Hi, for this year's field robot contest our student team needs a small robot that drives by itself between crop rows, watches the plants on both sides and signals a weed with a light, a different one for left and right. We build one a year. The rows are 750 mm apart. Leaves hang into the gap, so stay within 500 mm wide, whatever it is doing. At the end of a row it has 1.5 m of headland to get into the next gap, without reversing. The soil is loose and tilled, with clods up to 40 mm and slopes up to 5%. I want at least 1.5 m/s on the flat.

The department lends us a laser scanner: 105 x 102 x 152 mm, 1.1 kg, 270° view, four M5 holes in its back, 72 mm apart across and 40 mm in height. It needs at least 10.8 V and has to sweep the stems 110 to 150 mm over the soil. We also have two colour cameras, 45 x 40 x 86 mm plus lens. They must look down on plants up to 400 mm tall. Our chargers take 11.1 V packs, so use those, and plan for about 350 W. It should manage 15 minutes of hard driving on a charge.

Two of us have to lift it into a car, so 25 kg at most with packs, and no more than 1.1 m long and 1.05 m high. The judges want a stop on the robot and one by radio. It must stand within 1.5 m from full speed, and the computers should stay up so we can read the logs. Expect dust, dew and a light shower. We'll be repairing it in a field between runs, with hand tools, so keep that in mind.

## Design

**What the field asks of it**

I budget 20.3 kg, but adding up the pieces gives about 22.7 kg, so I size for 23 kg. That is 226 N, or 56 N a wheel. The hard case is one wheel taking its axle's whole share at 3 g: 3 × 113 = 340 N. In soft soil I take a rolling resistance of a quarter of the weight. With the 5% slope, the robot needs 226 × 0.30 = 68 N of steady pull.

**Getting into the next gap**

Skid steering is simplest. At a grip of 0.6, though, four wheels on a 430 mm wheelbase resist turning with 0.6 × 226 × 0.215 = 29 N m. Over half the 314 mm track that takes 185 N of thrust, more than twice the pull the slope needs, and it ploughs the soil.

Steering only the front axle at 38° gives a radius of 430/tan 38° + 125 = 675 mm, so a half turn lands 1.35 m away. Steering both axles against each other brings it to 215/tan 38° + 125 = 400 mm. The half turn is then 0.8 m across, and a small swing outward first brings it to 750 mm. Both axles therefore steer, and one module serves front and rear.

**Four wheels on the clods**

On a rigid frame a 40 mm clod lifts a wheel. Letting one axle rock cures that, but the frame then follows the other axle, whose 7° tilt swings cameras 640 mm up by about 80 mm. I let both axles rock ±10° on a lengthwise 10 mm pin, 50 mm over the axle. One wheel can then stand 54 mm above its partner.

Four spring dampers, 105 mm off the middle, hold the frame upright. Each spring has 2 mm wire, 19 mm mean diameter and 9 coils, which gives 2.3 N/mm. Together they resist roll with 4 × 2.3 × 105² = 100 N m/rad. A centre of mass 150 mm over the pins would upset it with only 34.

**One motor an axle**

Hub motors would avoid bevel gears, but a 100 mm motor steered through 38° sweeps about 60 mm fore and aft, where servo and links must lie. They also double the motor bridges. I use one 150 W brushed gearmotor an axle, with a 16:1 planetary head, a 45:15 bevel pair and a differential.

At 0.1 N m, 48:1 and 78% efficiency, an axle gives 3.7 N m. Both pull 2 × 3.7/0.09 = 82 N. At 11.1 V the motor idles at 12,000 rpm, which is 2.4 m/s on 180 mm wheels; I expect 2.2 m/s under load.

**The load path to the wheel**

Braking loads the gears hardest. At 22 A and 8.8 mN m/A the motor holds back with 0.19 N m. If the wheels don't slide, the gears' friction raises that to 0.19 × 48/0.78 = 12 N m an axle, or 6 N m a wheel. The half shaft is thinnest at its 6 mm end with a flat. Taken as a 5.2 mm round, it sees 220 MPa, where quenched and tempered 42CrMo4 yields in shear at some 500.

A universal joint sits on each kingpin axis. Two 608 bearings stand 17 mm apart with the wheel's middle between them, so the wheel's weight hardly tilts them. The 340 N hit bends the fork's upper arm, 24 x 8.5 mm, over 22 mm: 26 MPa in 6061-T6. At the end of the rocking travel the same hit presses one damper with 340 × 157/105 = 510 N. The dampers stand 170 mm inboard of the axle and the rocking pin's two supports are 93 mm apart, so each support takes up to about 1000 N.

**Steering force**

Turning a standing wheel on firm ground takes about 0.7 × 56 N × 0.04 m = 1.6 N m, so 3.2 N m an axle. One servo of 4 N m drives both wheels through a bell crank of about 55 mm and arms of 64 mm, which gives some 4.6 N m near straight ahead. At the worse lock the wheels turn 1.8 and 0.3 times as fast as the servo, which then needs 1.6 × 2.1 = 3.4 N m. A sprung servo saver takes knocks. Four separate servos would add parts and need synchronising.

**Where the sensors look from**

The scanner hangs upside down under the nose, which puts its beam about 130 mm over the soil. A 3 mm aluminium band passes 19 mm ahead of its body.

For the cameras, a central mast would pierce the deck and block access. A hoop of 22 x 1.5 mm tube stands outside the bodywork and gives two camera places 300 mm apart. A push of 100 N at its top puts 84 MPa into each upright at its pin hole. The tube is 6061-T4, which yields at 110 MPa or more and still bends to the 70 mm radius. The cameras are turned 22° outward and tilt from 45° to 65°. That leaves their plugs facing up into the rain, so self-fusing silicone tape has to be wound from each socket's collar over the plug and onto its cable; it isn't in the model yet. The crossbar carries both beacons and a box for gyroscope and compass, far from the motors. Neutral silicone, not yet drawn either, has to seal the box at its lid, its screws and the holes for the beacons' leads.

**Frame and skin, for one robot a year**

At this volume nothing may need a costly tool. Two 4 mm rails and the post bars are laser cut. Pan, tray, brackets and panel are cut and bent from 5052, which folds without cracking. Cross plates, gear cases, forks and knuckles are milled from 6061-T6. Dowels between rails and cross plates set each axle's end float.

Rims, saddles, sensor housings and axle boxes are sintered in PA12, which needs neither draft nor supports. The shell is 950 mm long but only 2 mm thick, so it is vacuum formed in ABS over a pattern. That asks for 3° of side draft and wide radii. The deck is a separate 1.5 mm aluminium sheet on ten magnets.

**Power, stops and cables**

Three 11.1 V, 5 Ah packs lie in a pan between the rails, one for each axle and one for the computers. They are never joined, so a drive peak can't pull the computers down. Spray that gets into the open pan drains out again, but it would creep through the ends of a plain pack's sleeve to the protection board. Neutral silicone must therefore close both ends of every pack's sleeve, spares included, which the model still lacks. A converter gives the scanner 24 V, because a tired pack falls below 10.8 V.

Stop button, drive switch and radio stop lie in series with the drive relays' coils. At rest each relay puts a 0.33 ohm resistor across its axle's supply, which brakes the motor. Each axle has one power and one bus lead, with slack for rocking. Their plugs lie under the middle hatch.

**Assembly and repair**

The modules are built and run on the bench, then set against one rail. The pan with its packs goes in, and the second rail closes the frame. Dampers, scanner, tray, panel, wheels, shell, deck and hoop follow. In the field the deck lifts off by hand and bares packs, fuses and plugs. To drop a module, pull two plugs, undo two dampers, back out the rocking pin's set screw and draw the pin. Shims set the bevel mesh, so a spare gear pair can be fitted.

**Check against the brief**

- Width: met. 396 mm straight, 448 mm over both steering locks, and under 470 mm with the axles rocked as well.
- Length and height: met, about 950 and 920 mm.
- Mass: about 22.7 kg against 25; to be weighed.
- Headland: about 1.25 m by geometry; to be tested. The turn needs that outward swing.
- Clods: 50 mm under the gear cases, less what the wheels sink into loose soil. Over 10 mm of that, 40 mm clods touch and larger wheels are needed; to be tested.
- Slope: 82 N against 68 N; the soil figure is to be tested.
- Speed: 2.2 m/s expected; to be tested.
- Scan height: about 130 mm on firm ground; met on level soil as long as the wheels sink in by less than 20 mm. Missed with one front wheel on a 40 mm clod, which lifts the beam by 20 × 642/430 = 30 mm to 160 mm. Before release, the software must learn to drop such sweeps, and the team must say whether gaps are allowed.
- Cameras: met for height, as the lenses stay over 560 mm up. At 56° of tilt they aim at the soil 64 mm inside the row; 47° puts them on it.
- Weed lights: met, amber on the left and red on the right, each on its own switched output.
- Power: 2 × 13 A × 11.1 V + 55 W = 344 W with the steering at rest. Peaks go above that for seconds.
- Running time: 5 Ah at 14 A, with 80% used, gives 17 minutes; to be tested.
- Stopping: without the gears' friction, braking would start at 2 × 9.3/0.09 = 207 N and fall with speed, but a grip of 0.6 caps it at 136 N. From 2.5 m/s on full packs, that takes 0.3 m down to 1.64 m/s. At 207/2.5 = 83 N per m/s, it takes 23 × 1.64/83 = 0.45 m more to a stand. Allow 1 m; to be tested.
- Stops on board and by radio, computers staying up: met.
- Field repair: met for packs, fuses and axle modules.
- Dust and dew: to be tested. Light shower: missed. The axle electronics are boxed, but the seals of the packs' sleeves, the cameras' plugs and the gyroscope's box have yet to be added, the panel's window is open, and the cameras' housings aren't known to be tight. Before release, the panel needs a cover that seals round the stop button, leaves it free and lets keys and switches be used. The cameras need a hood that clears their cables from 45° to 65° of tilt. Both have still to be worked out, and the model has neither. How warm the sealed packs get is to be tested.

Some weak spots stay open. An open differential loses its axle's pull when one wheel spins, and the other axle's 41 N is short of 68 N, so a limited-slip one has to be worked out. A single universal joint at 38° makes the wheel's speed swing from 21% below to 27% above the shaft's. The servo holds 4 N m only for short spells. Without a friction brake, the robot should creep on firm slopes over about 7°, and must be chocked there.

design.py (build123d, millimetres) builds the pieces and their assembly, and ends with product, the parts list, where each made piece names the folder of its shop programs. Its other words: bodies: what moves as one, the first standing still; joins: how the copies of a body hold; joints: a tree, each at 0 in the pose drawn; flexible: thin and springy; stops: copies that meet at the end of a range; loops: pins that close a linkage; couples: gears, screws, belts and cables; rolls: how it runs on the floor; springs: their two ends; cables: drawn only; order: each copy with the way it comes from, and how far; show: about six seconds of the product at work; along: threaded on before the wire is fixed; bends: pressed aside as the other moves; yearly: how many are made in a year; spec: the ratings, loads, sizes and flows of such a product; drives: what moves each axis. Part 1 of 4:

FILE: design.py
"""Double Trouble: a crop-row robot with two driven, steered, rocking axle modules, a nose scanner and a camera hoop.

The nose points to -x, the robot's left is -y, and x = 0 lies midway between the axles.
An axle module has its own frame: the origin in the differential, +x toward the robot's middle.
A wheel corner has its own frame: the origin where kingpin and axle cross, +y outward.
Screws are of class 10.9 or better, and those in tapped metal are set with medium threadlocker. 42CrMo4 is bought quenched and tempered.
The deck lifts off by the finger recess under its tail, and bares packs, fuses and plugs.
An axle module drops out once its two plugs are pulled under the deck, its rocking pin is drawn and its dampers are undone.
Each gear case is packed with 20 g of lithium grease before its second cover goes on; the boots and kingpin bushes are greased too.
"""
import functools
import math

from build123d import *


# Stance
WHEELBASE, TRACK = 430, 314
WHEEL_D, WHEEL_W, RIM_D = 180, 56, 130
AXLE_Z = WHEEL_D / 2
LUGS, LUG_DEPTH, LUG_GAP = 30, 3, 6
RIM_HOLES, RIM_HOLE_D, RIM_HOLE_R = 5, 12, 40
KINGPIN_Y = 125
ROCK_Z, ROCK = 50, 10  # the rocking pin over the axle, and its swing each way
STEER = (-38, 38)  # the servo's swing, which gives 38 degrees at the inner wheel and 23.5 at the outer
LEAD = 0.5  # lead-in chamfer of bores and shaft ends
EDGE_BREAK = 0.3  # milled on the cut edges of deck and rails, which are too long to be tumbled
PILOT_L, HEAD_SUNK, BUSH_LEAD = 2, 4.5, 0.3
CASE_THREAD, FORK_THREAD, ARM_THREAD, DIFF_THREAD, ROCK_THREAD = 10, 11, 8.5, 7, 8  # depths of blind threads
CROSS_THREAD, POST_THREAD, FOOT_THREADS = 13, 11, (14, 12)
PRESS = 0.02  # holes for pins are reamed so much under size, and seats of wheel bearings half as much
SLIP = 0.04  # clearance of pilots and running fits, off the shaft
SHIM_T = 0.3  # shims behind the bearings, chosen from 0.1 to 0.5 at assembly, set end play and the crown wheel's place
MESH_SHIM = 0.5  # between gear case and pinion carrier, chosen from 0.1 to 0.9: it sets the pinion's mounting distance
END_FLOAT = 0.1  # above and below a knuckle

# Shell
RIM_Z, DECK_Z, NOSE_X, TAIL_X = 250, 390, -499, 450
CREASE_X, DECK_SLOPE, CREASE_R, SHOULDER_R = (-133, 110), 12, 90, 38
HALF_NOSE, HALF_MID, HALF_TAIL, WIDEST_X = 154, 164, 155, -15
NOSE_LEAN, SIDE_DRAFT = 16, 3
NOSE_R, FLANK_R, TAIL_R = (90, 32), 4000, 60
ARCH_Z, ARCH_R, ARCH_Y, ARCH_SLOPE, ARCH_EDGE_R, ARCH_BLEND_R = 212, 108, 181, 50, 10, 14
WINDOW_X, WINDOW_HALF, WINDOW_R = (182, 338), 64, 8
DIMPLE_Z, DIMPLE_D, DIMPLE_DRAFT, DIMPLE_EDGE_R = 362, 20, 30, 4
POST_SWEEP, POST_Y = 22, (92, 134)  # the front pair lies under the deck
SHELL_SHEET, SHELL_WALL = 3, 2
HATCHES = ((-400, -180), 60), ((-155, 100), 88)  # openings under the deck: their ends and half width
MAGNETS, MAGNET_D, MAGNET_H = ((-380, 80), (-260, 88), (-10, 106), (145, 70), (375, 80)), 15, 3
GRIP = (398, 436), 35  # finger recess, 20 deep under the deck's tail: its ends and half width
SEAL_W, SEAL_T, SEAL_LAND = 6, 3, 1  # foam tape round hatches and window, which the deck squeezes by a third

# Deck and strap
DECK_HALF = (56, 80, 98, 120, 120, 101)  # at its nose, below and above the brow, at both creases, at its tail
DECK_NOSE_RISE, DECK_END_X = 3, 418
DECK_T, DECK_GAP, DECK_R = 1.5, 2, 5
KEEPER_D, KEEPER_T = 16, 1  # steel discs under the deck, one over each magnet
PEG_D, PEG_H = 15, 8  # under the deck, in the corners of the middle hatch
STRAP_X, STRAP_W, STRAP_T, STRAP_ARC, STRAP_TAIL = -204, 15, 1.5, (30, 55), 60

# Hoop, cameras, beacons
HOOP_X, HOOP_Y, HOOP_Z, HOOP_FOOT_Z, HOOP_R, HOOP_D = -10, 177, 877, 75, 70, 22
HOOP_WALL = 1.5
HOOP_PIN_L, HOOP_PIN_TURN = 30, 30  # a cross pin in each upright rests on the foot and gives the cameras their height
SLEEVE_D, SLEEVE_L = {4: 6, 5: 8}, 20  # sleeves keep the M4 and M5 screws from crushing the tube
CAMERA, LENS_D, LENS_L = (45, 40, 86), 30, 28
CAMERA_Z, CAMERA_YAW, CAMERA_TILT, CAMERA_RANGE = 625, 22, 56, (45, 65)
CAMERA_IN, CAMERA_UP, CAMERA_SCREW = 41, 32, 16  # from the pivot to the camera's axis
CAMERA_SADDLE, BRACKET_T, TILT_PIN_R, TILT_PIN_D = 15, 2, 12.5, 4
BEACON_Y, BEACON_D, BEACON_H, BEACON_Z = 120, 73, 29, 891
SADDLE_PIN_Y, SADDLE_W, BEACON_SCREW = 100, 36, 24
BOX, BOX_Z, BOX_LID, BOX_PIN_Y, BOX_SCREW = (48, 66, 92), 868, 10, 14, (24, 38)
BOX_WALL, BOX_PORT, TIE_Y = 3, 6, 48

# Scanner, guard, rangers
SCANNER_X, SCANNER_TOP, SCANNER = -427, 247, (105, 102, 152)
SCANNER_BODY, SCANNER_BACK = 95, SCANNER_X + SCANNER[0] - SCANNER[1] / 2
SCANNER_SCREW_Y, SCANNER_SCREW_Z = 36, (195, 235)  # M5 holes in the scanner's back
GUARD_X, GUARD_Z, GUARD_H, GUARD_T, GUARD_END = -435, 162, 24, 3, -370
GUARD_HOLES, GUARD_HOLE_D, GUARD_PITCH = 13, 5, 8
HOLDER, HOLDER_X, HOLDER_SCREW = (42, 42, 62), 392, 11
HOLDER_FLOOR, SONAR_AT, INFRARED_X = 5, (-8, -34), 11
HOLDER_POCKET, HOLDER_POCKET_Z, HOLDER_COVER, RANGER_LEAD = (36, 46), -29, (39, 49, 1.5), (-8, -30)

# Frame
RAIL_Y, RAIL_T, RAIL_Z, RAIL_END = 58, 4, (170, 250), 412
RAIL_OUT = RAIL_Y + RAIL_T
CROSS_T, CROSS_X, CROSS_SCREW_Z, CROSS_TOP_Y = 10, 46.5, (185, 235), 28  # CROSS_X: each side of an axle
CROSS_DOWEL, CROSS_DOWEL_L, CROSS_DOWEL_Z = 5, 12, sum(CROSS_SCREW_Z) / 2  # they set the axle's end float
INNER_X = WHEELBASE / 2 - CROSS_X
POSTS = [(x - POST_SWEEP, y) for x, y in zip((-INNER_X, INNER_X), POST_Y)]
BAR_T, BAR_W, POST_D = 6, 22, 12
POST_L = DIMPLE_Z - SHELL_WALL - RAIL_Z[1] - BAR_T
PAN_T, PAN_HALF, PAN_H, PAN_SCREW = 2, 160, 26, (110, 16)
PAN_HOLE_Y, PAN_HOLE = 44, (36, 12)
TRIM_T, TRIM_LIP = 1, 2  # rubber edge trim where cables pass sheet
BATTERY, PACK_X, BUMPER, BAND_X, BAND_W = (137, 24, 43), -76, (15, 72, 20), 42, 20
BRACKET_SCREW_X, NOSE_T = -352, 3  # scanner bracket
FOOT_Z, FOOT_T, FOOT_HALF, FOOT_LUG, FOOT_BOSS, FOOT_SLIT = 228, 30, 33, 24, 16, 2
FOOT_SCREW_X, PINCH_X, FOOT_BORE = 22, 12, HOOP_D + 0.15
DAMPER_X, DAMPER_Y, DAMPER_LOW = 45, 105, 15  # DAMPER_LOW: its lower eye over the axle
DAMPER_L = FOOT_Z - AXLE_Z - DAMPER_LOW
DAMPER_BODY, DAMPER_SEATS, DAMPER_SWING, BUMP_H = 78, (20, 17), (-3.3, 2.6), 10
DAMPER_BUSH = 7  # the screws clamp a bush in each eye, and the eye turns on it
SEAT_THREAD = 16  # M16x1: the spring's seat nut passes over the rod's eye
SPRING_D, SPRING_WIRE, SPRING_COILS, SPRING_FREE = 21, 2, 9, 106
SPRING_L = DAMPER_L - sum(DAMPER_SEATS)

# Electronics
MOUNT_Y, MOUNT_H, TRAY, TRAY_X, TRAY_LIP = 70, 15, (516, 236, 2), -78, 14
TRAY_Z = RAIL_Z[1] + BAR_T + MOUNT_H
TRAY_WELL = (-157, 23), 57  # the packs are lifted out through it
PC, PC_AT, PC_VESA, PC_PORTS = (150, 150, 48), (-255, 0), 100, (18, 7, (14,))
CONTROLLER, CONTROLLER_AT, CONTROLLER_VESA, CONTROLLER_PORTS = (115, 105, 35), (94, 58), 75, (12, 8, (10, 21))
POWER_BOARD, POWER_AT = (120, 96), (88, -60)
POWER_PLUGS = {"pack 1": (-46, 24), "pack 2": (-46, -5), "pack 3": (-46, -19), "front": (-6, 40), "rear": (-6, 11), "radio": (-50, -29), "status": (-4, -29), "vision": (-40, -40),
               "scanner": (-28, -40), "control": (-16, -40), "computer switch": (4, -40), "drive switch": (18, -40), "stop": (30, -40), "reset": (42, -40)}
RADIO, RADIO_AT, CONVERTER, CONVERTER_AT = (56, 28, 20), (-90, -96), (50, 26, 18), (-265, -96)
BOARD_T, BOARD_INSET, BOARD_LIFT = 1.6, 4.5, 5
PANEL_X, PANEL_L, PANEL_SUNK, PANEL_T = 262, 164, 7, 2
PANEL_FEET_X, PANEL_FEET_Z = (205, 320), 240
DISPLAY, DISPLAY_AT, DISPLAY_SCREW = (25, 66), 26, (18, 34)
KEYS, KEY_PITCH, KEY_AT, STOP_AT, RESET_AT, MAINS_AT = 5, 20, -16, (62, 45), (62, -46), (-54, 25)

# Gear case and drive
CASE_HALF, CASE_Y, CASE_BORE, CASE_NOSE, CASE_SCREW, CASE_R = 40, 28, 72, 44, 32, 6
RIDGE_HALF, BUSH_D, BUSH_L, BUSH_FLANGE, ROCK_PIN_D = 12, 14, 14, (18, 1.4), 10
ROCK_PIN_L = 2 * CROSS_X + CROSS_T
ROCK_GROOVE, ROCK_BOSS = (8.4, 5.4), 13  # a set screw in the outer cross plate enters the groove
GASKET_T, COVER_T, COVER_SPIGOT, COVER_HALF = 0.5, 8.5, 3, 39
COVER_IN, COVER_OUT = CASE_Y + GASKET_T - COVER_SPIGOT, CASE_Y + GASKET_T + COVER_T
CARRIER_L, CARRIER_HALF, CARRIER_H, CARRIER_SCREW = 23.5, 30, 22, (22.5, 16)
CARRIER_PILOT, CARRIER_PILOT_L, CARRIER_X = 28, 3.5, CASE_NOSE + MESH_SHIM
KEEP_SCREW_Y = 24.5  # two M3 screws keep the drive unit on the case while the axle plate is off
MOTOR_X, MOTOR_D, MOTOR_L, MOTOR_PILOT, MOTOR_PCD = CARRIER_X + CARRIER_L, 42, (38, 71, 16), 25, 35
BEVEL_MODULE, PINION_TEETH, CROWN_TEETH, BEVEL_FACE, BEVEL_SHIFT = 1.5, 15, 45, 10, 0.3
CROSS_PIN = 3
PINION_BACK, PINION_PIN, COLLAR_X, COLLAR_D, CROWN_BACK = 45, 39, (50, 61), 18, 18
MITRE_MODULE, MITRE_TEETH, MITRE_FACE, MITRE_BACK = 1, 20, 4.5, 14
DIFF_D, DIFF_HALF, DIFF_END, DIFF_POCKET, DIFF_SCREW, SPIDER_PIN = 42, 14.1, 18, 23, (7, 15.5), 5
DIFF_POCKET_R, CARRIER_BORE = 4.5, 18
CAP_T, CAP_PILOT, JOURNAL_D, SHAFT_D, SPLINE_D, FLAT = 3, 20, 10, 8, 6, 0.8
SHAFT_SEAL = (14, 4)  # lip seal 8 x 14 x 4 in the fork's mouth
JOINT_HALF, JOINT_D, JOINT_PIN, JOINT_BORE = 20, 16, 15, 11  # DIN 808 joint 8 x 16 x 40
BOOT_D, BOOT_HALF, BOOT_CUFF, BOOT_WALL, BOOT_BORE = 23, 19, 7, 1, 15.1  # its cuffs are stretched over the yokes and their cross pins

# Wheel corner
FORK_W, FORK_ROOT, FORK_WAIST, FORK_GAP, FORK_H, FORK_CROTCH = 24, 23, 13, 24, 32.5, 22
FORK_L, FORK_PILOT, FORK_SPIGOT, FORK_BORE, FORK_SCREW = KINGPIN_Y - COVER_OUT, 14, 5, 8.5, (7, 17)
KINGPIN_D, KINGPIN_L, KINGPIN_BUSH = 6, 20, 9  # pressed through the knuckle's lug, flush with the fork
KNUCKLE_W, KNUCKLE_H, KNUCKLE_GAP, KNUCKLE_Y, KNUCKLE_LEAD = 30, 23, 14, (21, 45), 0.8
KNUCKLE_R, KNUCKLE_SPOT, KNUCKLE_BORE = 4.5, 27, 18  # the bore leaves a shoulder between the wheel bearings
ARM_Y, DOWEL_X, DOWEL_IN = sum(KNUCKLE_Y) / 2, 8.5, 5  # the steering arm's screw, between two dowels
HUB_HEX, HUB_Y, RIM_WEB = 17, (KNUCKLE_Y[1], 53, 68), 4  # the 17 mm hexagon of large model cars
DOWEL_SLOT = (1, CROSS_PIN + SLIP)  # travel and width: one dowel locates the arm, and the other, in this slot, only keeps it from turning
ARM_T, ARM_W, ARM_KNEE, ARM_TIP = 5, 14, (33, -4), (64, -7)
STOP_AT_FORK, STOP_OUT = (-27, -KNUCKLE_H - ARM_T / 2), 6
BALL_W, EYE_L, ROD_D, ROD_IN = 8, 27, 5, 8  # M5 rod ends
LINK_Z = -KNUCKLE_H - ARM_T - BALL_W / 2  # both links and their screws lie above the gear case's underside
SERVO, SERVO_AT, SERVO_Z, SERVO_SCREW, SERVO_OFFSET = (66, 30, 58), (115, 42), -2, (37.5, 7.5), 17
SERVO_FLANGE, HORN_EDGE, HORN_SCREW = (14, 3), 8, 9
HORN_PINS = (-53, -21), (-52, 12)  # spread so that all four wheels roll about a centre abreast of mid-wheelbase, within 2.5 degrees
TIE_ENDS, DRAG_ENDS = (((SERVO_AT[0] + x, SERVO_AT[1] + y, LINK_Z), (ARM_TIP[0], s * (KINGPIN_Y + ARM_TIP[1]), LINK_Z)) for s, (x, y) in zip((-1, 1), HORN_PINS))
TIE_L, DRAG_L = math.dist(*TIE_ENDS), math.dist(*DRAG_ENDS)

# Axle plate and its electronics
PLATE_Z, PLATE_T, PLATE_R, PLATE_HALF = 35, 5, 7.5, 64
PLATE_END = WHEELBASE / 2 - FOOT_HALF
AXLE_BOARD, AXLE_BOARD_AT = (74, 48), (128, -33)
AXLE_PLUGS = {"bridge": (-17.5, 18), "servo": (2, 18), "feed": (20, 19), "encoder": (31, 5), "bus": (31, -9.5)}
FEED_HOLE, FEED_PITCH = 2.8, 7.2  # the board's two supply cores are soldered in
BRIDGE, BRIDGE_AT, BRIDGE_SCREW = (56, 22), (128, 6), 23
AXLE_BOX, AXLE_BOX_AT, AXLE_BOX_WALL, AXLE_BOX_FLOOR = (98, 84, 23), (127, -20), 3, 2
LID_T, LID_GASKET_T, LID_SCREW, LID_BOSS, LID_R = 2, 1, (44.5, 37.5), 8, 5
GROMMETS = {"Small": (3.5, 6, 9), "Large": (6, 9, 12)}  # cable, hole and flange
POWER_LEAD_Y, LEAD_Z = 6.5, {"servo": 12.5, "power": 13.5, "signal": 17.5}  # heights over the plate

PITCH = {3: 0.5, 4: 0.7, 5: 0.8, 6: 1, 8: 1.25, 12: 1.5}
CLEAR, CLINCH = {3: 3.4, 4: 4.5, 5: 5.5, 6: 6.6}, {4: 5.4, 5: 6.4}
BEARINGS = {"6800": (10, 19, 5), "6801": (12, 21, 5), "608": (8, 22, 7)}
SIDES = (-1, 1)
UP, DOWN = (Align.CENTER, Align.CENTER, Align.MIN), (Align.CENTER, Align.CENTER, Align.MAX)
piece = functools.cache


def sin(angle):
    return math.sin(math.radians(angle))


def cos(angle):
    return math.cos(math.radians(angle))


def tan(angle):
    return math.tan(math.radians(angle))


def corners(a, b, about=(0, 0)):
    return [(about[0] + i * a, about[1] + j * b) for i in SIDES for j in SIDES]


def facing(at, way):
    """A place whose z axis points that way."""
    return Plane(at, z_dir=way).location


def half_section(points):
    """The half section of a round piece about Z, from (diameter, z) pairs."""
    return Face(Wire.make_polygon([(d / 2, 0, z) for d, z in points]))


def stepped(start, steps, lead=LEAD):
    """The outline of a shaft from z = start through (diameter, end) steps, with its outer corners chamfered."""
    points, sizes = [], [0, *(d for d, _ in steps), 0]
    for before, (d, end), after in zip(sizes, steps, sizes[2:]):
        a, b = (min(lead, (d - other) / 8) if d > other else 0 for other in (before, after))
        points += ([(d - 2 * a, start)] if a else []) + [(d, start + a), (d, end - b)] + ([(d - 2 * b, end)] if b else [])
        start = end
    return points


def shaft_section(outline):
    return half_section([(0, outline[0][1]), *outline, (0, outline[-1][1])])


class Bore(BasePartObject):
    """A flat-bottomed or through hole down the local -Z, with a lead-in chamfer."""

    def __init__(self, d, depth, lead=0.0):
        mouth = [(d + 2 * lead, 0), (d, -lead)] if lead else [(d, 0)]
        super().__init__(Solid.revolve(half_section([(0, 0), *mouth, (d, -depth), (0, -depth)]), 360, Axis.Z), mode=Mode.SUBTRACT)


class Tapped(BasePartObject):
    """A blind tapped hole down the local -Z; the core hole runs three pitches further and ends in the drill's point."""

    def __init__(self, m, depth):
        core, end = m - PITCH[m], depth + 3 * PITCH[m]
        section = half_section([(0, 0), (m, 0), (m, -depth), (core, -depth), (core, -end), (0, -end - 0.3 * core)])
        super().__init__(Solid.revolve(section, 360, Axis.Z), mode=Mode.SUBTRACT)


def channel(outer, leg, t, r):
    """The section of a sheet bent to a U: the outside of its web lies on y = 0, and the legs reach to y = leg."""
    with BuildSketch() as section:
        RectangleRounded(outer, 2 * (leg + 2 * r + t), r + t, align=(Align.CENTER, Align.MIN))
        with Locations((0, t)):
            RectangleRounded(outer - 2 * t, 2 * (leg + 2 * r), r, align=(Align.CENTER, Align.MIN), mode=Mode.SUBTRACT)
        Rectangle(outer, leg, align=(Align.CENTER, Align.MIN), mode=Mode.INTERSECT)
    return section.sketch


def mirrored(half, r):
    """An outline that is symmetric about its y axis, from the corners of its right half, all rounded."""
    with BuildSketch() as outline:
        Polygon(*half, *[(-x, y) for x, y in half[::-1] if x], align=None)
        fillet(outline.vertices(), r)
    return outline.sketch


# ---------------------------------------------------------------- shell, deck and hoop


def shell_plan(z, wall):
    """The shell's outline at height z, less wall."""
    rise = z - RIM_Z
    inset = rise * tan(SIDE_DRAFT) + wall
    nose, tail, side = NOSE_X + rise * tan(NOSE_LEAN) + wall / cos(NOSE_LEAN), TAIL_X - inset, HALF_MID - inset
    taper = (HALF_MID - HALF_NOSE) / (WIDEST_X - NOSE_X), (HALF_MID - HALF_TAIL) / (TAIL_X - WIDEST_X)
    half = [(nose, side - taper[0] * (WIDEST_X - nose)), (WIDEST_X, side), (tail, side - taper[1] * (tail - WIDEST_X))]
    radii = NOSE_R[0] + (NOSE_R[1] - NOSE_R[0]) * rise / (DECK_Z - RIM_Z), FLANK_R, TAIL_R
    with BuildSketch(Plane.XY.offset(z)) as plan:
        Polygon(*[(x, -y) for x, y in half], *half[::-1], align=None)
        for (x, _), r in zip(half, radii):
            fillet([v for v in plan.vertices() if abs(v.X - x) < 0.001], r - wall)
    return plan.sketch


def roof(x, y=0):
    """A frame on the shell's flat top at x, y: its z axis is square to the facet."""
    ahead, behind = max(CREASE_X[0] - x, 0), max(x - CREASE_X[1], 0)
    return Pos(x, y, DECK_Z - (ahead + behind) * tan(DECK_SLOPE)) * Rot(0, -DECK_SLOPE if ahead else DECK_SLOPE if behind else 0, 0)


def wheel_arch(wall):
    """The bulge over a wheel, about Z, with its face on z = 0."""
    depth = 36
    with BuildPart() as arch:
        with Locations((0, 0, -wall)):
            top = ARCH_R - wall * tan(ARCH_SLOPE / 2)
            Cone(top + depth / tan(ARCH_SLOPE), top, depth, align=DOWN)
        fillet(arch.edges().filter_by(GeomType.CIRCLE).sort_by(Axis.Z)[-1], ARCH_EDGE_R - wall)
    return arch.part


@piece
def shell_body(wall=0, skirt=0):
    """The solid under the shell's outside, or with wall under its inside; skirt carries it on below the rim."""
    with BuildPart() as body:
        loft([shell_plan(RIM_Z - 20, wall), shell_plan(DECK_Z + 10, wall)], ruled=True)
        with BuildSketch(Plane.XZ) as side:
            ridge = [(x, roof(x).position.Z) for x in (TAIL_X + 50, *CREASE_X[::-1], NOSE_X - 50)]
            Polygon((NOSE_X - 50, 0), (TAIL_X + 50, 0), *ridge, align=None)
            fillet(side.vertices().group_by(Axis.Y)[-1], CREASE_R)
            offset(amount=-wall) if wall else None
        extrude(amount=ARCH_Y, both=True, mode=Mode.INTERSECT)
        top = body.faces().filter_by(lambda f: f.normal_at().Z > 0.9)
        fillet(top.edges().filter_by(lambda e: abs(e.center().Y) > 1 or not CREASE_X[0] - 50 < e.center().X < CREASE_X[1] + 50), SHOULDER_R - wall)
        with Locations([Plane((x * WHEELBASE / 2, s * ARCH_Y, ARCH_Z), (0, sin(SIDE_DRAFT) * s, -cos(SIDE_DRAFT)), (0, s * cos(SIDE_DRAFT), sin(SIDE_DRAFT))) for x in SIDES for s in SIDES]):
            add(wheel_arch(wall))
        split(bisect_by=Plane.XY.offset(RIM_Z - skirt))
        flares = body.faces().filter_by(GeomType.CONE).filter_by(lambda f: abs(abs(f.center().X) - WHEELBASE / 2) < ARCH_R)
        fillet(flares.edges().filter_by(GeomType.CIRCLE, reverse=True).filter_by(lambda e: e.center().Z > RIM_Z + 0.5), ARCH_BLEND_R + wall)
        floor = DIMPLE_D + 2 * wall * tan(45 - DIMPLE_DRAFT / 2)
        for (x, y), run in zip(POSTS, (0, 40)):  # the rear dimples run out through the shoulder
            with BuildSketch(Plane.XY.offset(DIMPLE_Z - wall)):
                with Locations((x, y + run / 2), (x, -y - run / 2)):
                    SlotOverall(floor + run, floor, rotation=90) if run else Circle(floor / 2)
            extrude(amount=DECK_Z - DIMPLE_Z + 5, taper=-DIMPLE_DRAFT, mode=Mode.SUBTRACT)
            fillet([e for e in body.edges(Select.NEW) if e.bounding_box().size.Z > 0.01 or e.center().Z > DIMPLE_Z + 1], DIMPLE_EDGE_R - wall)
    return body.part


def opening(xs, half):
    with BuildSketch() as outline:
        with Locations((sum(xs) / 2, 0)):
            RectangleRounded(xs[1] - xs[0], 2 * half, WINDOW_R)
    return outline.sketch


MAGNET_PLACES = [roof(x, s * y) for x, y in MAGNETS for s in SIDES]
PEG_PLACES = [roof(x - a * WINDOW_R, s * (HATCHES[1][1] - WINDOW_R)) for a, x in zip(SIDES, HATCHES[1][0]) for s in SIDES]


@piece
def make_shell():
    with BuildPart() as shell:
        add(shell_body())
        add(shell_body(SHELL_WALL, 10), mode=Mode.SUBTRACT)
        for xs, half in ((WINDOW_X, WINDOW_HALF), *HATCHES, GRIP):
            extrude(opening(xs, half), amount=DECK_Z + 1, mode=Mode.SUBTRACT)
        with Locations([(x, s * y, DIMPLE_Z + 1) for x, y in POSTS for s in SIDES]):
            Bore(CLEAR[5], 5)
        with Locations([place * Pos(0, 0, 1) for place in MAGNET_PLACES]):
            Bore(MAGNET_D + 0.1, 5)
    return shell.part


def deck_line():
    """The corners (x, z) of the deck's underside from nose to tail, and the radius and angle of each fold."""
    nose = Plane((NOSE_X, 0, RIM_Z), z_dir=(-cos(NOSE_LEAN), 0, sin(NOSE_LEAN))).offset(DECK_GAP)
    hood = Plane(roof(NOSE_X)).offset(DECK_GAP)
    up = Vector(sin(NOSE_LEAN), 0, cos(NOSE_LEAN))
    brow = hood.intersect(Axis(nose.origin, up))
    shift = DECK_GAP * tan(DECK_SLOPE / 2)
    points = [nose.origin + up * DECK_NOSE_RISE, brow, Vector(CREASE_X[0] - shift, 0, DECK_Z + DECK_GAP), Vector(CREASE_X[1] + shift, 0, DECK_Z + DECK_GAP), Plane(roof(DECK_END_X)).offset(DECK_GAP).origin]
    return points, [(SHOULDER_R + DECK_GAP, 90 - NOSE_LEAN - DECK_SLOPE), (CREASE_R + DECK_GAP, DECK_SLOPE), (CREASE_R + DECK_GAP, DECK_SLOPE)]


def deck_stations():
    """The places along the deck's middle at which DECK_HALF holds."""
    (nose, brow, front, rear, tail), ((r, angle), *_) = deck_line()
    return [nose, *(brow + (p - brow).normalized() * r * tan(angle / 2) for p in (nose, front)), front, rear, tail]


@piece
def make_deck():
    points, folds = deck_line()
    with BuildPart() as deck:
        with BuildSketch(Plane.XZ):
            with BuildLine():
                FilletPolyline(*[(p.X, p.Z) for p in points], radius=[r for r, _ in folds])
                offset(amount=DECK_T, side=Side.LEFT)
            make_face()
        extrude(amount=max(DECK_HALF), both=True)
        edge = [p + Vector(0, half, 0) for p, half in zip(deck_stations(), DECK_HALF)]
        for a, b in zip(edge, edge[1:]):
            if a.Y != b.Y:
                along = b - a
                inward = along.cross(Vector(along.Z, 0, -along.X))
                inward *= -math.copysign(1, inward.Y)
                for s in SIDES:
                    split(bisect_by=Plane((a.X, s * a.Y, a.Z), z_dir=(inward.X, s * inward.Y, inward.Z)))
        fillet([deck.edges().sort_by_distance((p.X, s * p.Y, p.Z)).filter_by(lambda e: e.length < 2 * DECK_T)[0] for p in (edge[0], edge[-1]) for s in SIDES], DECK_R)
        with BuildSketch(Plane(roof(sum(WINDOW_X) / 2))):
            RectangleRounded((WINDOW_X[1] - WINDOW_X[0]) / cos(DECK_SLOPE), 2 * WINDOW_HALF, WINDOW_R)
        extrude(amount=5, mode=Mode.SUBTRACT)
    return deck.part


@piece
def make_roof_seal(xs, half):
    """Foam tape stuck on the shell round an opening, at its free thickness."""
    ridge = [(x, roof(x).position.Z) for x in (NOSE_X, *CREASE_X, TAIL_X)]
    with BuildPart() as seal:
        with BuildSketch(Plane.XZ):
            with BuildLine():
                FilletPolyline(*ridge, radius=CREASE_R)
                offset(amount=SEAL_T, side=Side.LEFT)
            make_face()
        extrude(amount=ARCH_Y, both=True)
        with BuildSketch():
            add(offset(opening(xs, half), SEAL_LAND + SEAL_W, mode=Mode.PRIVATE))
            add(offset(opening(xs, half), SEAL_LAND, mode=Mode.PRIVATE), mode=Mode.SUBTRACT)
        extrude(amount=DECK_Z + 2 * SEAL_T, mode=Mode.INTERSECT)
    return seal.part


@piece
def make_deck_peg():
    """Hangs from z = 0, and keeps the deck from sliding on its magnets."""
    with BuildPart() as peg:
        Cylinder(PEG_D / 2, PEG_H, align=DOWN)
        chamfer(peg.edges().sort_by(Axis.Z)[0], 2)
    return peg.part


@piece
def make_strap():
    """The red tab on the left shoulder; the origin lies on the shoulder's axis."""
    with BuildPart() as strap:
        with BuildSketch(Plane.YZ):
            with BuildLine():
                arc = CenterArc((0, 0), SHOULDER_R + 0.1, 90 + STRAP_ARC[0], STRAP_ARC[1] - STRAP_ARC[0])
                Line(arc @ 1, arc @ 1 + arc % 1 * STRAP_TAIL)
                offset(amount=STRAP_T, side=Side.RIGHT)
            make_face()
        extrude(amount=STRAP_W / 2, both=True)
    return strap.part


def camera_pivot(s):
    """On the axis of an upright: +z points inward along the tilt screw, +y up."""
    inward = Vector(-sin(CAMERA_YAW), -s * cos(CAMERA_YAW), 0)
    return Plane((HOOP_X, s * HOOP_Y, CAMERA_Z), Vector(0, 0, 1).cross(inward), inward).location


def hoop_pin(s):
    """On the axis of an upright, just over its foot: +z runs along the pin."""
    return facing((HOOP_X, s * HOOP_Y, FOOT_Z + FOOT_T / 2 + TILT_PIN_D / 2), (cos(HOOP_PIN_TURN), s * sin(HOOP_PIN_TURN), 0))


def hoop_holes():
    """Holes of the hoop: a frame on the tube's skin whose z is the drill's way, the diameter and the depth."""
    holes, through = [], HOOP_D + 3
    for s in SIDES:
        box, saddle = (facing((HOOP_X, s * y, HOOP_Z), (1, 0, 0)) for y in (BOX_PIN_Y, SADDLE_PIN_Y))
        for place, m in ((box, 4), (camera_pivot(s), 5)):  # the sleeve passes the near wall and stands on the far one
            holes += [(place, CLEAR[m], through), (place, SLEEVE_D[m] + 0.1, HOOP_D / 2)]
        holes += [(saddle, SLEEVE_D[4] + 0.1, through), *((pin, TILT_PIN_D + 0.1, through) for pin in (camera_pivot(s) * Pos(0, -TILT_PIN_R, 0), hoop_pin(s)))]
    return [(place * Pos(0, 0, -HOOP_D / 2), d, depth) for place, d, depth in holes]


def hoop_bar(d):
    with BuildPart() as bar:
        with BuildLine(Plane.YZ.offset(HOOP_X)):
            FilletPolyline((-HOOP_Y, HOOP_FOOT_Z), (-HOOP_Y, HOOP_Z), (HOOP_Y, HOOP_Z), (HOOP_Y, HOOP_FOOT_Z), radius=HOOP_R)
        with BuildSketch(Plane((HOOP_X, -HOOP_Y, HOOP_FOOT_Z))):
            Circle(d / 2)
        sweep()
    return bar.part


@piece
def make_hoop():
    with BuildPart() as hoop:
        add(hoop_bar(HOOP_D))
        add(hoop_bar(HOOP_D - 2 * HOOP_WALL), mode=Mode.SUBTRACT)
        for place, d, depth in hoop_holes():
            with Locations(place * Pos(0, 0, -1)):
                Cylinder(d / 2, depth + 1, align=UP, mode=Mode.SUBTRACT)
    return hoop.part


@piece
def make_tube_cap():
    with BuildPart() as cap:
        revolve(shaft_section(stepped(-3, [(HOOP_D, 0), (HOOP_D - 2 * HOOP_WALL + 0.09, 12)], 1)), Axis.Z)
    return cap.part


@piece
def make_tape(width, bundle):
    """A turn of tape round the tube and the cables that lie along its +x side."""
    r, t = HOOP_D / 2, 0.5
    reach = r + bundle / 2
    lean = math.degrees(math.asin((r - bundle / 2) / reach))
    with BuildPart() as tape:
        with BuildSketch():
            for grow, mode in ((t, Mode.ADD), (0, Mode.SUBTRACT)):
                with BuildSketch(mode=mode):
                    with BuildLine():
                        big = CenterArc((0, 0), r + grow, 90 - lean, 180 + 2 * lean)
                        small = CenterArc((reach, 0), bundle / 2 + grow, lean - 90, 180 - 2 * lean)
                        Line(big @ 1, small @ 0)
                        Line(small @ 1, big @ 0)
                    make_face()
        extrude(amount=width / 2, both=True)
    return tape.part


@piece
def make_camera_saddle():
    """Seats on the upright, which runs along Y, and gives the tilt clamp a flat face."""
    with BuildPart() as saddle:
        with BuildSketch(Plane.XY.offset(CAMERA_SADDLE)):
            SlotCenterToCenter(2 * TILT_PIN_R - 8, 18, rotation=90)
        extrude(amount=-7.5)
        Cylinder(HOOP_D / 2, 40, rotation=(90, 0, 0), mode=Mode.SUBTRACT)
        Cylinder(CLEAR[5] / 2, 40, mode=Mode.SUBTRACT)
        with Locations((0, -TILT_PIN_R, CAMERA_SADDLE)):
            Bore(TILT_PIN_D + 0.2, 10)
    return saddle.part


BRACKET_FACE, BRACKET_R = CAMERA_SADDLE + 1.5, 6
BRACKET = (48, CAMERA_IN + CAMERA[0] / 2 - BRACKET_FACE - 6, 30)  # length, width under the camera, depth of its ear


def tilt_slots():
    """The pivot hole, and for each side of the robot a slot in which the upright's pin ends the tilt."""
    play = math.degrees(0.15 / TILT_PIN_R)
    with BuildSketch() as slots:
        Circle(CLEAR[5] / 2)
        for s in SIDES:
            with BuildLine() as middle:
                CenterArc((0, 0), TILT_PIN_R, -90 + s * (CAMERA_RANGE[0] + play), s * (CAMERA_RANGE[1] - CAMERA_RANGE[0] - 2 * play))
            SlotArc(middle.wire(), TILT_PIN_D + 0.3)
    return slots.sketch


@piece
def make_camera_bracket():
    """In the pivot's frame: the ear lies on the friction washer, and the camera sits on the +y side."""
    seat = CAMERA_UP - CAMERA[1] / 2
    with BuildPart() as bracket:
        with BuildSketch(Plane.YZ) as section:
            with Locations((seat, BRACKET_FACE)):
                Polygon((0, 0), (0, BRACKET[1]), (-BRACKET_T, BRACKET[1]), (-BRACKET_T, BRACKET_T), (-BRACKET[2], BRACKET_T), (-BRACKET[2], 0), align=None)
            for corner, r in (((seat, BRACKET_FACE), 2 * BRACKET_T), ((seat - BRACKET_T, BRACKET_FACE + BRACKET_T), BRACKET_T)):
                fillet(section.vertices().sort_by_distance((*corner, 0))[0], r)
        extrude(amount=BRACKET[0] / 2, both=True)
        fillet(bracket.edges().filter_by(Axis.Z).group_by(Axis.Y)[0] + bracket.edges().filter_by(Axis.Y).group_by(Axis.Z)[-1], BRACKET_R)
        extrude(tilt_slots(), amount=BRACKET_FACE + BRACKET_T, mode=Mode.SUBTRACT)
        with Locations([facing((s * CAMERA_SCREW, seat, CAMERA_IN), (0, 1, 0)) for s in SIDES]):
            Bore(CLEAR[4], BRACKET_T)
    return bracket.part


@piece
def make_camera():
    """It looks along -Z; its mounting holes are in the -y face."""
    w, h, length = CAMERA
    with BuildPart() as camera:
        Box(w, h, length)
        fillet(camera.edges().filter_by(Axis.Z), 3)
        with BuildSketch(Plane.XY.offset(-length / 2)):
            RectangleRounded(w, h, 3)
        with BuildSketch(Plane.XY.offset(-length / 2 - 6)):
            RectangleRounded(w - 10, h - 6, 8)
        loft()
        with Locations(facing((0, 0, -length / 2 - 6), (0, 0, -1))):
            Bore(25.4, 5)  # C-mount
        with Locations([facing((0, -h / 2, s * CAMERA_SCREW), (0, -1, 0)) for s in SIDES]):
            Bore(4, 8)
        with Locations([facing((s * w / 2, 0, k * CAMERA_SCREW), (s, 0, 0)) for s in SIDES for k in SIDES]):
            Bore(4, 6, LEAD)  # spare mounting holes in both flanks
        with Locations([(s * 8, 2, length / 2) for s in SIDES]):
            Cylinder(5, 5, align=UP)
    return camera.part


@piece
def make_lens():
    with BuildPart() as lens:
        rings = [(LENS_D - 4 * (k % 2), -LENS_L + z) for k, z in enumerate((7, 9, 15, 17, 24, LENS_L))]
        revolve(shaft_section(stepped(-LENS_L, [*rings, (25.4, 4)], 0.4)), Axis.Z)
        with Locations(facing((0, 0, -LENS_L), (0, 0, -1))):
            Bore(LENS_D - 10, 3, 2)
    return lens.part


@piece
def make_beacon_saddle():
    """Straddles the hoop's right bend and carries a beacon on its top, z = 0."""
    with BuildPart() as saddle:
        with BuildSketch(Plane.YZ):
            Polygon((-28, 0), (-28, -22), (4, -25), (20, -28), (28, -12), (28, 0), align=None)
        extrude(amount=SADDLE_W / 2, both=True)
        with BuildSketch():
            SlotCenterToCenter(2 * BEACON_SCREW, 16)
        extrude(amount=-4)
        with BuildSketch(Plane.YZ.offset(-HOOP_D / 2 - 0.2)):
            with Locations((HOOP_Y - HOOP_R - BEACON_Y, HOOP_Z - HOOP_R - BEACON_Z)):
                Circle(HOOP_R)
                Rectangle(40, HOOP_R, align=(Align.MAX, Align.MIN))
        extrude(amount=HOOP_D + 0.4, mode=Mode.SUBTRACT)
        with Locations((-HOOP_X, -BEACON_Y, -BEACON_Z)):
            add(hoop_bar(HOOP_D + 0.5), mode=Mode.SUBTRACT)
        with Locations(facing((0, SADDLE_PIN_Y - BEACON_Y, HOOP_Z - BEACON_Z), (1, 0, 0))):
            Cylinder(SLEEVE_D[4] / 2 + 0.1, SADDLE_W, mode=Mode.SUBTRACT)
        with Locations([(s * BEACON_SCREW, 0) for s in SIDES]):
            Bore(CLEAR[4], 4)
    return saddle.part


@piece
def make_beacon_base():
    with BuildPart() as base:
        revolve(shaft_section(stepped(0, [(BEACON_D, 3), (BEACON_D - 6, 8), (16, 20)])), Axis.Z)
        with Locations([facing((s * BEACON_SCREW, 0, 0), (0, 0, -1)) for s in SIDES]):
            Bore(4, 7)
    return base.part


@piece
def make_beacon_lens():
    with BuildPart() as lens:
        with Locations((0, 0, 3)):
            Cone(BEACON_D / 2 - 0.5, BEACON_D / 2 - 2, BEACON_H - 3, align=UP)
        fillet(lens.edges().sort_by(Axis.Z)[-1], 9)
        with PolarLocations(BEACON_D / 2, 24):
            Cylinder(1.8, BEACON_H, align=UP, mode=Mode.SUBTRACT)
        revolve(half_section([(0, 0), (BEACON_D - 6, 0), (BEACON_D - 6, 9), (BEACON_D - 16, BEACON_H - 4), (0, BEACON_H - 3)]), Axis.Z, mode=Mode.SUBTRACT)
    return lens.part


@piece
def make_sensor_box():
    """Its floor, z = 0, lies against the crossbar; +y is up."""
    depth = BOX[0] - BOX_LID
    with BuildPart() as box:
        with BuildSketch() as outline:
            Rectangle(*BOX[1:])
            chamfer(outline.vertices(), 5)
        extrude(amount=depth)
        chamfer(box.edges().group_by(Axis.Z)[0], 1)
        with BuildSketch(Plane.XY.offset(BOX_WALL)):
            Rectangle(BOX[1] - 2 * BOX_WALL, BOX[2] - 2 * BOX_WALL)
            with Locations([(x * 1.1, y * 1.05) for x, y in corners(*BOX_SCREW)]):
                RectangleRounded(15, 14, 4, mode=Mode.SUBTRACT)
        extrude(amount=depth, mode=Mode.SUBTRACT)
        with Locations([(x, y, depth) for x, y in corners(*BOX_SCREW)]):
            Bore(2.3, depth)
        with Locations([(s * BOX_PIN_Y, HOOP_Z - BOX_Z, BOX_WALL) for s in SIDES]):
            Bore(CLEAR[4], BOX_WALL)
        with Locations(facing((0, -BOX[2] / 2, depth / 2 + 2), (0, -1, 0))):
            Bore(12.3, BOX_WALL)
        with Locations([facing((s * BOX[1] / 2, HOOP_Z - BOX_Z, BOX_PORT), (s, 0, 0)) for s in SIDES]):
            Bore(4.5, BOX_WALL)
    return box.part


@piece
def make_sensor_box_lid():
    with BuildPart() as lid:
        with BuildSketch() as outline:
            Rectangle(*BOX[1:])
            chamfer(outline.vertices(), 5)
        extrude(amount=BOX_LID)
        chamfer(lid.edges().group_by(Axis.Z)[-1], 1.5)
        chamfer(lid.edges().group_by(Axis.Z)[0], 0.6)
        Box(2 * BOX_SCREW[0] - 12, BOX[2] - 2 * BOX_WALL - 0.6, 2, align=DOWN)
        Box(2 * BOX_SCREW[0] - 16, BOX[2] - 2 * BOX_WALL - 5, 2 * (BOX_LID - BOX_WALL), mode=Mode.SUBTRACT)
        with Locations([(x, y, BOX_LID) for x, y in corners(*BOX_SCREW)]):
            Bore(6.4, 4)
            Bore(3.3, BOX_LID)
    return lid.part


# ---------------------------------------------------------------- scanner, guard and rangers


@piece
def make_scanner():
    """Hung upside down: its base is z = 0, and the mirror's axis is Z."""
    r = SCANNER[1] / 2
    with BuildPart() as scanner:
        with BuildSketch() as outline:
            Circle(r)
            Rectangle(SCANNER[0] - r, 2 * r, align=(Align.MIN, Align.CENTER))
            fillet(outline.vertices().group_by(Axis.X)[-1], 5)
        extrude(amount=-SCANNER_BODY)
        chamfer(scanner.edges().group_by(Axis.Z)[0], 2)
        with Locations(facing((0, 0, -SCANNER_BODY), (0, 0, -1))):
            Bore(40.1, 20)
        with Locations([facing((SCANNER[0] - r, s * SCANNER_SCREW_Y, z - SCANNER_TOP), (1, 0, 0)) for s in SIDES for z in SCANNER_SCREW_Z]):
            Bore(5, 9)
        with Locations([facing((SCANNER[0] - r, s * 10, -32), (1, 0, 0)) for s in SIDES]):
            Cylinder(7, 22, align=UP)  # M12 plugs for supply and Ethernet
        with Locations(facing((-r, 0, -60), (-1, 0, 0))):
            Box(34, 26, 5, mode=Mode.SUBTRACT)  # the status display's recess
    return scanner.part


@piece
def make_scanner_hood():
    height = SCANNER[2] - SCANNER_BODY
    with BuildPart() as hood:
        revolve(half_section([(62, 0), (94, 0), (94, -6), (70, -9), (86, 14 - height), (92, 13 - height), (92, 4 - height), (82, -height), (0, -height), (0, 5 - height), (80, 8 - height), (62, -8)]), Axis.Z)
    return hood.part


@piece
def make_scanner_mirror():
    """The hollow rotor with its mirror at 45 degrees."""
    with BuildPart() as rotor:
        with Locations((0, 0, 19.9)):
            Cylinder(20, 66, align=DOWN)
            Cylinder(16, 66, align=DOWN, mode=Mode.SUBTRACT)
        with Locations(Pos(0, 0, -22) * Rot(0, -45, 0)):
            Box(56, 34, 3)
        split(bisect_by=Plane(Pos(0, 0, -24) * Rot(0, -45, 0)))
    return rotor.part


@piece
def make_guard():
    with BuildPart() as guard:
        with BuildSketch():
            for r, mode in ((RAIL_OUT + GUARD_T, Mode.ADD), (RAIL_OUT, Mode.SUBTRACT)):
                Circle(r, mode=mode)
                Rectangle(GUARD_END - GUARD_X + (mode == Mode.SUBTRACT), 2 * r, align=(Align.MIN, Align.CENTER), mode=mode)
        extrude(amount=GUARD_H / 2, both=True)
        for along, z in guard_holes():
            with Locations(Rot(0, 0, math.degrees(along / (RAIL_OUT + GUARD_T / 2))) * facing((-RAIL_OUT - GUARD_T - 1, 0, z), (-1, 0, 0))):
                Bore(GUARD_HOLE_D, GUARD_T + 2)
        with Locations([facing((-HOLDER_X - GUARD_X + s * HOLDER_SCREW, 0, 0), (0, 1, 0)) for s in SIDES]):
            Cylinder(CLEAR[4] / 2, 3 * RAIL_OUT, mode=Mode.SUBTRACT)
    return guard.part


def guard_holes():
    """Two staggered rows over the front of the band: the way along it from the middle, and the height."""
    return [((k - GUARD_HOLES // 2) * GUARD_PITCH, 4.5 * (-1) ** k) for k in range(GUARD_HOLES)]


@piece
def make_ranger_holder():
    """The origin lies between its screws, on the face that meets the rail; the sensors look along +y."""
    w, d, h = HOLDER
    with BuildPart() as holder:
        with Locations((0, d / 2, 7 - h / 2)):
            Box(w, d, h)
        fillet(holder.edges().filter_by(Axis.Y), 3)
        chamfer(holder.edges().group_by(Axis.Y)[-1], 1)
        with Locations(facing((0, 0, HOLDER_POCKET_Z), (0, 1, 0))):
            for (across, high), deep in ((HOLDER_POCKET, d - 12), (HOLDER_COVER[:2], HOLDER_COVER[2])):
                Box(high, across, deep, align=UP, mode=Mode.SUBTRACT)
        with Locations([facing((s * HOLDER_SCREW, d, 0), (0, 1, 0)) for s in SIDES]):
            Bore(8, d - HOLDER_FLOOR)
            Bore(CLEAR[4], d)
        with Locations(facing((SONAR_AT[0], d, SONAR_AT[1]), (0, 1, 0))):
            Bore(16.4, 12, LEAD)
        with Locations((INFRARED_X, d, SONAR_AT[1])):
            Box(9, 24, 30, mode=Mode.SUBTRACT)
    return holder.part


@piece
def make_ranger_cover():
    """Shuts the holder's back; in the holder's frame."""
    across, high, t = HOLDER_COVER
    with BuildPart() as cover:
        with Locations((0, t / 2, HOLDER_POCKET_Z)):
            Box(across - 0.4, t, high - 0.4)
        chamfer(cover.edges().group_by(Axis.Y)[-1], 0.4)
        with Locations(facing((RANGER_LEAD[0], 0, RANGER_LEAD[1]), (0, -1, 0))):
            Bore(3.1, t)
    return cover.part


@piece
def make_sonar():
    """A one-transducer ultrasonic ranger: its board lies behind z = 0."""
    with BuildPart() as sonar:
        Box(19, 24, 1.6, align=DOWN)
        Cylinder(8, 12, align=UP)
        with Locations((0, 0, 12)):
            Bore(13, 1.5)
    return sonar.part


@piece
def make_infrared():
    with BuildPart() as ranger:
        Box(13, 33, 6, align=DOWN)
        Box(8.4, 29.4, 11, align=UP)
        with Locations((0, -9.5, 11), (0, 9.5, 11)):
            Cylinder(3.2, 1, align=UP)
    return ranger.part


# ---------------------------------------------------------------- wheel

WHEEL_Y = TRACK / 2 - KINGPIN_Y


@piece
def make_tyre():
    """About Z, with its middle on z = 0."""
    half = WHEEL_W / 2
    with BuildPart() as tyre:
        with BuildSketch(Plane.XZ) as section:
            Polygon((RIM_D / 2 - 3, 3 - half), (RIM_D / 2, 3 - half), (RIM_D / 2 + 3, -half), (WHEEL_D / 2, -half), (WHEEL_D / 2, half), (RIM_D / 2 + 3, half), (RIM_D / 2, half - 3), (RIM_D / 2 - 3, half - 3), align=None)
            fillet(section.vertices().group_by(Axis.X)[-1], 9)
            with GridLocations(0, WHEEL_W / 3, 1, 2), Locations((WHEEL_D / 2, 0)):
                Rectangle(2 * LUG_DEPTH, 3, mode=Mode.SUBTRACT)
        revolve(axis=Axis.Z)
        for z, length, turn in ((-half, 2 * WHEEL_W / 3, 0), (half, 2 * WHEEL_W / 3, 0), (0, WHEEL_W / 3, 180 / LUGS)):
            with Locations((0, 0, z)), PolarLocations(WHEEL_D / 2, LUGS, turn + 90 + 180 / LUGS):
                Box(2 * LUG_DEPTH - 0.6, LUG_GAP, length, mode=Mode.SUBTRACT)
    return tyre.part


@piece
def make_rim():
    """About Z, which points outward; z = 0 is the wheel's middle."""
    half, seat, hub = WHEEL_W / 2, RIM_D - 6, HUB_Y[1] - WHEEL_Y
    with BuildPart() as rim:
        revolve(half_section([(8.4, hub), (8.4, hub + RIM_WEB), (26, hub + RIM_WEB), (32, half - 4), (seat - 10, half - 5), (seat - 6, half - 1), (RIM_D, half - 1), (RIM_D, half - 3), (seat, half - 3),
                              (seat, 3 - half), (RIM_D, 3 - half), (RIM_D, 1 - half), (seat - 6, 1 - half), (seat - 6, half - 9), (34, half - 8), (30, hub - 6), (8.4, hub - 6)]), Axis.Z)
        with BuildSketch(Plane.XY.offset(hub)):
            RegularPolygon((HUB_HEX + 0.3) / 2, 6, major_radius=False)
        extrude(amount=-8, mode=Mode.SUBTRACT)
        with Locations((0, 0, hub - 6)), PolarLocations((seat + 24) / 4, RIM_HOLES, 180 / RIM_HOLES):
            Box((seat - 32) / 2, 3, half - hub, align=UP)  # ribs
        with Locations((0, 0, half - 5)), PolarLocations((seat + 24) / 4, RIM_HOLES, 180 / RIM_HOLES):
            Box((seat - 36) / 2, 4, 2.5, align=UP)  # spokes in relief
        with PolarLocations(RIM_HOLE_R, RIM_HOLES):
            Cylinder(RIM_HOLE_D / 2, WHEEL_W, mode=Mode.SUBTRACT)
    return rim.part


# ---------------------------------------------------------------- gear case and drive line

CASE_TOP = ROCK_Z + RIDGE_HALF
CARRIER_SCREWS = corners(*CARRIER_SCREW)
KEEP_SCREWS = [(s * KEEP_SCREW_Y, 0) for s in SIDES]
MOTOR_SCREWS = corners(MOTOR_PCD / 2 * cos(45), MOTOR_PCD / 2 * sin(45))

def case_side(ridge):
    """In x and z, with or without the ridge for the rocking pin."""
    with BuildSketch() as side:
        RectangleRounded(2 * CASE_HALF, 2 * CASE_HALF, CASE_R)
        Polygon((CASE_HALF, -CARRIER_H - 6), (CASE_NOSE, -CARRIER_H + 1), (CASE_NOSE, CARRIER_H - 1), (CASE_HALF, CARRIER_H + 6), align=None)
        fillet(side.vertices().filter_by(lambda v: abs(abs(v.Y) - CARRIER_H - 6) < 0.01), 9)
        if ridge:
            Rectangle(2 * CASE_HALF, CASE_TOP, align=(Align.CENTER, Align.MIN))
    return side.sketch


@piece
def make_gear_case():
    with BuildPart() as case:
        for ridge, half in ((False, CASE_Y), (True, RIDGE_HALF)):
            with BuildSketch(Plane.XZ):
                add(case_side(ridge))
            extrude(amount=half, both=True)
        for s in SIDES:
            with Locations(facing((0, s * CASE_Y, 0), (0, s, 0))):
                Bore(CASE_BORE, CASE_Y, LEAD)
            with Locations([facing((x, s * CASE_Y, z), (0, s, 0)) for x, z in corners(CASE_SCREW, CASE_SCREW)]):
                Tapped(4, CASE_THREAD)
            with Locations(facing((s * CASE_HALF, 0, ROCK_Z), (s, 0, 0))):
                Bore(BUSH_D, CASE_HALF, LEAD)
        with Locations(facing((CASE_NOSE, 0, 0), (1, 0, 0))):
            Bore(CARRIER_PILOT, 20, LEAD)
        with Locations([facing((CASE_NOSE, y, z), (1, 0, 0)) for y, z in CARRIER_SCREWS]):
            Bore(4, 16)
        with Locations([facing((CASE_NOSE, y, z), (1, 0, 0)) for y, z in KEEP_SCREWS]):
            Bore(3, 10)
    return case.part


@piece
def make_side_cover():
    """z = 0 lies on the gasket, and +z points outward."""
    bore, outside, width = BEARINGS["6800"]
    with BuildPart() as cover:
        with BuildSketch():
            RectangleRounded(2 * COVER_HALF, 2 * COVER_HALF, CASE_R)
        extrude(amount=COVER_T)
        revolve(shaft_section(stepped(-COVER_SPIGOT, [(CASE_BORE - SLIP, 1)])), Axis.Z)
        with Locations(facing((0, 0, -COVER_SPIGOT), (0, 0, -1))):
            Bore(outside, width + SHIM_T, LEAD)
        with Locations((0, 0, COVER_T)):
            Bore(FORK_PILOT, COVER_T, LEAD)
        with Locations([(x, y, COVER_T) for x, y in corners(CASE_SCREW, CASE_SCREW) + corners(*FORK_SCREW)]):
            Bore(CLEAR[4], COVER_T + COVER_SPIGOT)
        with Locations([facing((x, y, -COVER_SPIGOT), (0, 0, -1)) for x, y in corners(*FORK_SCREW)]):
            Bore(8, HEAD_SUNK)
    return cover.part


@piece
def make_gasket():
    with BuildPart() as gasket:
        with BuildSketch():
            RectangleRounded(2 * COVER_HALF, 2 * COVER_HALF, CASE_R)
            Circle(CASE_BORE / 2 + 0.25, mode=Mode.SUBTRACT)
            with Locations(corners(CASE_SCREW, CASE_SCREW)):
                Circle(CLEAR[4] / 2, mode=Mode.SUBTRACT)
        extrude(amount=GASKET_T)
    return gasket.part


ROCK_PIN = stepped(-ROCK_PIN_L / 2, [(ROCK_PIN_D - 0.02, ROCK_PIN_L / 2)])
ROCK_BUSH = (ROCK_PIN_D + 0.05, [(BUSH_D + 0.03, 0), BUSH_FLANGE], -BUSH_L)
KINGPIN_BUSHING = (KINGPIN_D + 0.05, [(KINGPIN_BUSH + 0.03, 0), (12, FORK_GAP - KNUCKLE_H - END_FLOAT)], FORK_GAP - FORK_H + 0.2)


@piece
def make_rock_bush():
    return flanged_bush(*ROCK_BUSH)


@piece
def make_kingpin_bush():
    return flanged_bush(*KINGPIN_BUSHING)


def flanged_bush(bore, steps, start):
    with BuildPart() as bush:
        revolve(shaft_section(stepped(start, steps, BUSH_LEAD)), Axis.Z)
        with Locations((0, 0, steps[-1][1])):
            Bore(bore, 20, BUSH_LEAD)
    return bush.part


@piece
def make_rock_pin():
    with BuildPart() as pin:
        revolve(shaft_section(ROCK_PIN), Axis.Z)
        with Locations((0, 0, -CROSS_X)):
            Cylinder(ROCK_PIN_D, ROCK_GROOVE[1], mode=Mode.SUBTRACT)
            Cylinder(ROCK_GROOVE[0] / 2, ROCK_GROOVE[1])
        with Locations(facing((0, 0, -ROCK_PIN_L / 2), (0, 0, -1))):
            Tapped(4, ROCK_THREAD)  # for the screw that draws it out
    return pin.part


def bevel_teeth(module, teeth, mate, face, shift=0.0, phase=0.0):
    """The teeth and the cone under them, of a straight bevel gear about Z with its apex at the origin."""
    cone = math.degrees(math.atan2(teeth, mate))
    length = module * teeth / 2 / sin(cone)
    pitch_r, toe = length * tan(cone), 1 - face / length
    base, root, tip = pitch_r * cos(20), pitch_r - (1.25 - shift) * module, pitch_r + (1 + shift) * module

    def involute(r):
        angle = math.acos(min(base / r, 1))
        return math.tan(angle) - angle

    def spot(r, turn):
        """From the unrolled back cone onto the gear."""
        out, across = r * math.cos(turn), r * math.sin(turn)
        return Vector(out * cos(cone), across, length / cos(cone) - out * sin(cone))

    half = (module * (math.pi / 2 + 2 * shift * tan(20)) - 0.1 * module) / 2 / pitch_r + involute(pitch_r)
    flank = [(r, half - involute(r)) for r in (root - 0.2, (root + pitch_r) / 2, pitch_r, (pitch_r + tip) / 2, tip)]
    heel = [spot(r, -turn) for r, turn in flank] + [spot(r, turn) for r, turn in flank[::-1]]
    tooth = Solid.make_loft([Wire.make_polygon([p * k for p in heel]) for k in (0.995, toe + 0.005)], ruled=True)
    foot = spot(root, 0)
    return [Rot(0, 0, phase + 360 * k / teeth) * tooth for k in range(teeth)], (2 * foot.X, foot.Z), (2 * foot.X * toe, foot.Z * toe)


@piece
def make_crown_wheel():
    teeth, heel, toe = bevel_teeth(BEVEL_MODULE, CROWN_TEETH, PINION_TEETH, BEVEL_FACE, -BEVEL_SHIFT, 180 / CROWN_TEETH)
    with BuildPart() as crown:
        revolve(half_section([(CAP_PILOT, DIFF_HALF), (DIFF_D + SLIP, DIFF_HALF), (DIFF_D + SLIP, toe[1] + 1), toe, heel, (heel[0] - 2, CROWN_BACK), (CAP_PILOT, CROWN_BACK)]), Axis.Z)
        add(teeth)
        with Locations([(x, y, CROWN_BACK) for x, y in corners(*DIFF_SCREW)]):
            Bore(CLEAR[3], 5)
    return crown.part


@piece
def make_pinion():
    teeth, heel, toe = bevel_teeth(BEVEL_MODULE, PINION_TEETH, CROWN_TEETH, BEVEL_FACE, BEVEL_SHIFT)
    with BuildPart() as pinion:
        revolve(half_section([(SHAFT_D, toe[1]), toe, heel, (14.6, heel[1] + 1), (14.6, PINION_BACK), (SHAFT_D, PINION_BACK)]), Axis.Z)
        add(teeth)
        with Locations((0, 0, PINION_PIN)):
            Cylinder(CROSS_PIN / 2, 20, rotation=(90, 0, 0), mode=Mode.SUBTRACT)
    return pinion.part


def mitre_gear(bore, flat, phase):
    teeth, heel, toe = bevel_teeth(MITRE_MODULE, MITRE_TEETH, MITRE_TEETH, MITRE_FACE, 0, phase)
    with BuildPart() as gear:
        revolve(half_section([(0, toe[1]), toe, heel, (14, heel[1] + 2), (14, MITRE_BACK), (0, MITRE_BACK)]), Axis.Z)
        add(teeth)
        with BuildSketch():
            Circle(bore / 2)
            if flat:
                split(bisect_by=Plane.YZ.offset(bore / 2 - flat), keep=Keep.BOTTOM)
        extrude(amount=MITRE_BACK, mode=Mode.SUBTRACT)
        with Locations((0, 0, MITRE_BACK)):
            Cone(bore / 2 - 1, bore / 2 + BUSH_LEAD, 1 + BUSH_LEAD, align=DOWN, mode=Mode.SUBTRACT)  # lead-in
    return gear.part


@piece
def make_side_gear():
    return mitre_gear(SPLINE_D, FLAT - 0.02, 180 / MITRE_TEETH)


@piece
def make_spider_gear():
    return mitre_gear(SPIDER_PIN + 0.05, 0, 0)


JOURNAL_END = COVER_IN + BEARINGS["6800"][2] - 0.1
DIFF_CASE = stepped(-DIFF_HALF, [(DIFF_D, DIFF_END), (12.8, COVER_IN), (JOURNAL_D + 0.01, JOURNAL_END)])
DIFF_CAP = stepped(DIFF_HALF, [(CAP_PILOT - SLIP, CROWN_BACK), (DIFF_D, CROWN_BACK + CAP_T), (12.8, COVER_IN), (JOURNAL_D + 0.01, JOURNAL_END)])


@piece
def make_differential_case():
    """About Z, open toward -z; the spider pin lies along X."""
    with BuildPart() as case:
        revolve(shaft_section(DIFF_CASE), Axis.Z)
        with BuildSketch():
            RectangleRounded(2 * DIFF_HALF, DIFF_POCKET, DIFF_POCKET_R)
        extrude(amount=DIFF_HALF, both=True, mode=Mode.SUBTRACT)
        with Locations((0, 0, JOURNAL_END)):
            Bore(SPLINE_D + SLIP, JOURNAL_END, LEAD)
        Cylinder((SPIDER_PIN - PRESS) / 2, DIFF_D + 2, rotation=(0, 90, 0), mode=Mode.SUBTRACT)
        with Locations([facing((x, y, -DIFF_HALF), (0, 0, -1)) for x, y in corners(*DIFF_SCREW)]):
            Tapped(3, DIFF_THREAD)
    return case.part


@piece
def make_differential_cap():
    with BuildPart() as cap:
        revolve(shaft_section(DIFF_CAP), Axis.Z)
        with Locations((0, 0, JOURNAL_END)):
            Bore(SPLINE_D + SLIP, JOURNAL_END, LEAD)
        with Locations([(x, y, CROWN_BACK + CAP_T) for x, y in corners(*DIFF_SCREW)]):
            Bore(CLEAR[3], CAP_T)
    return cap.part


SHAFT_START, SHAFT_FLAT, SHAFT_END = 7.5, MITRE_BACK + 0.5, KINGPIN_Y - JOINT_BORE - 0.2
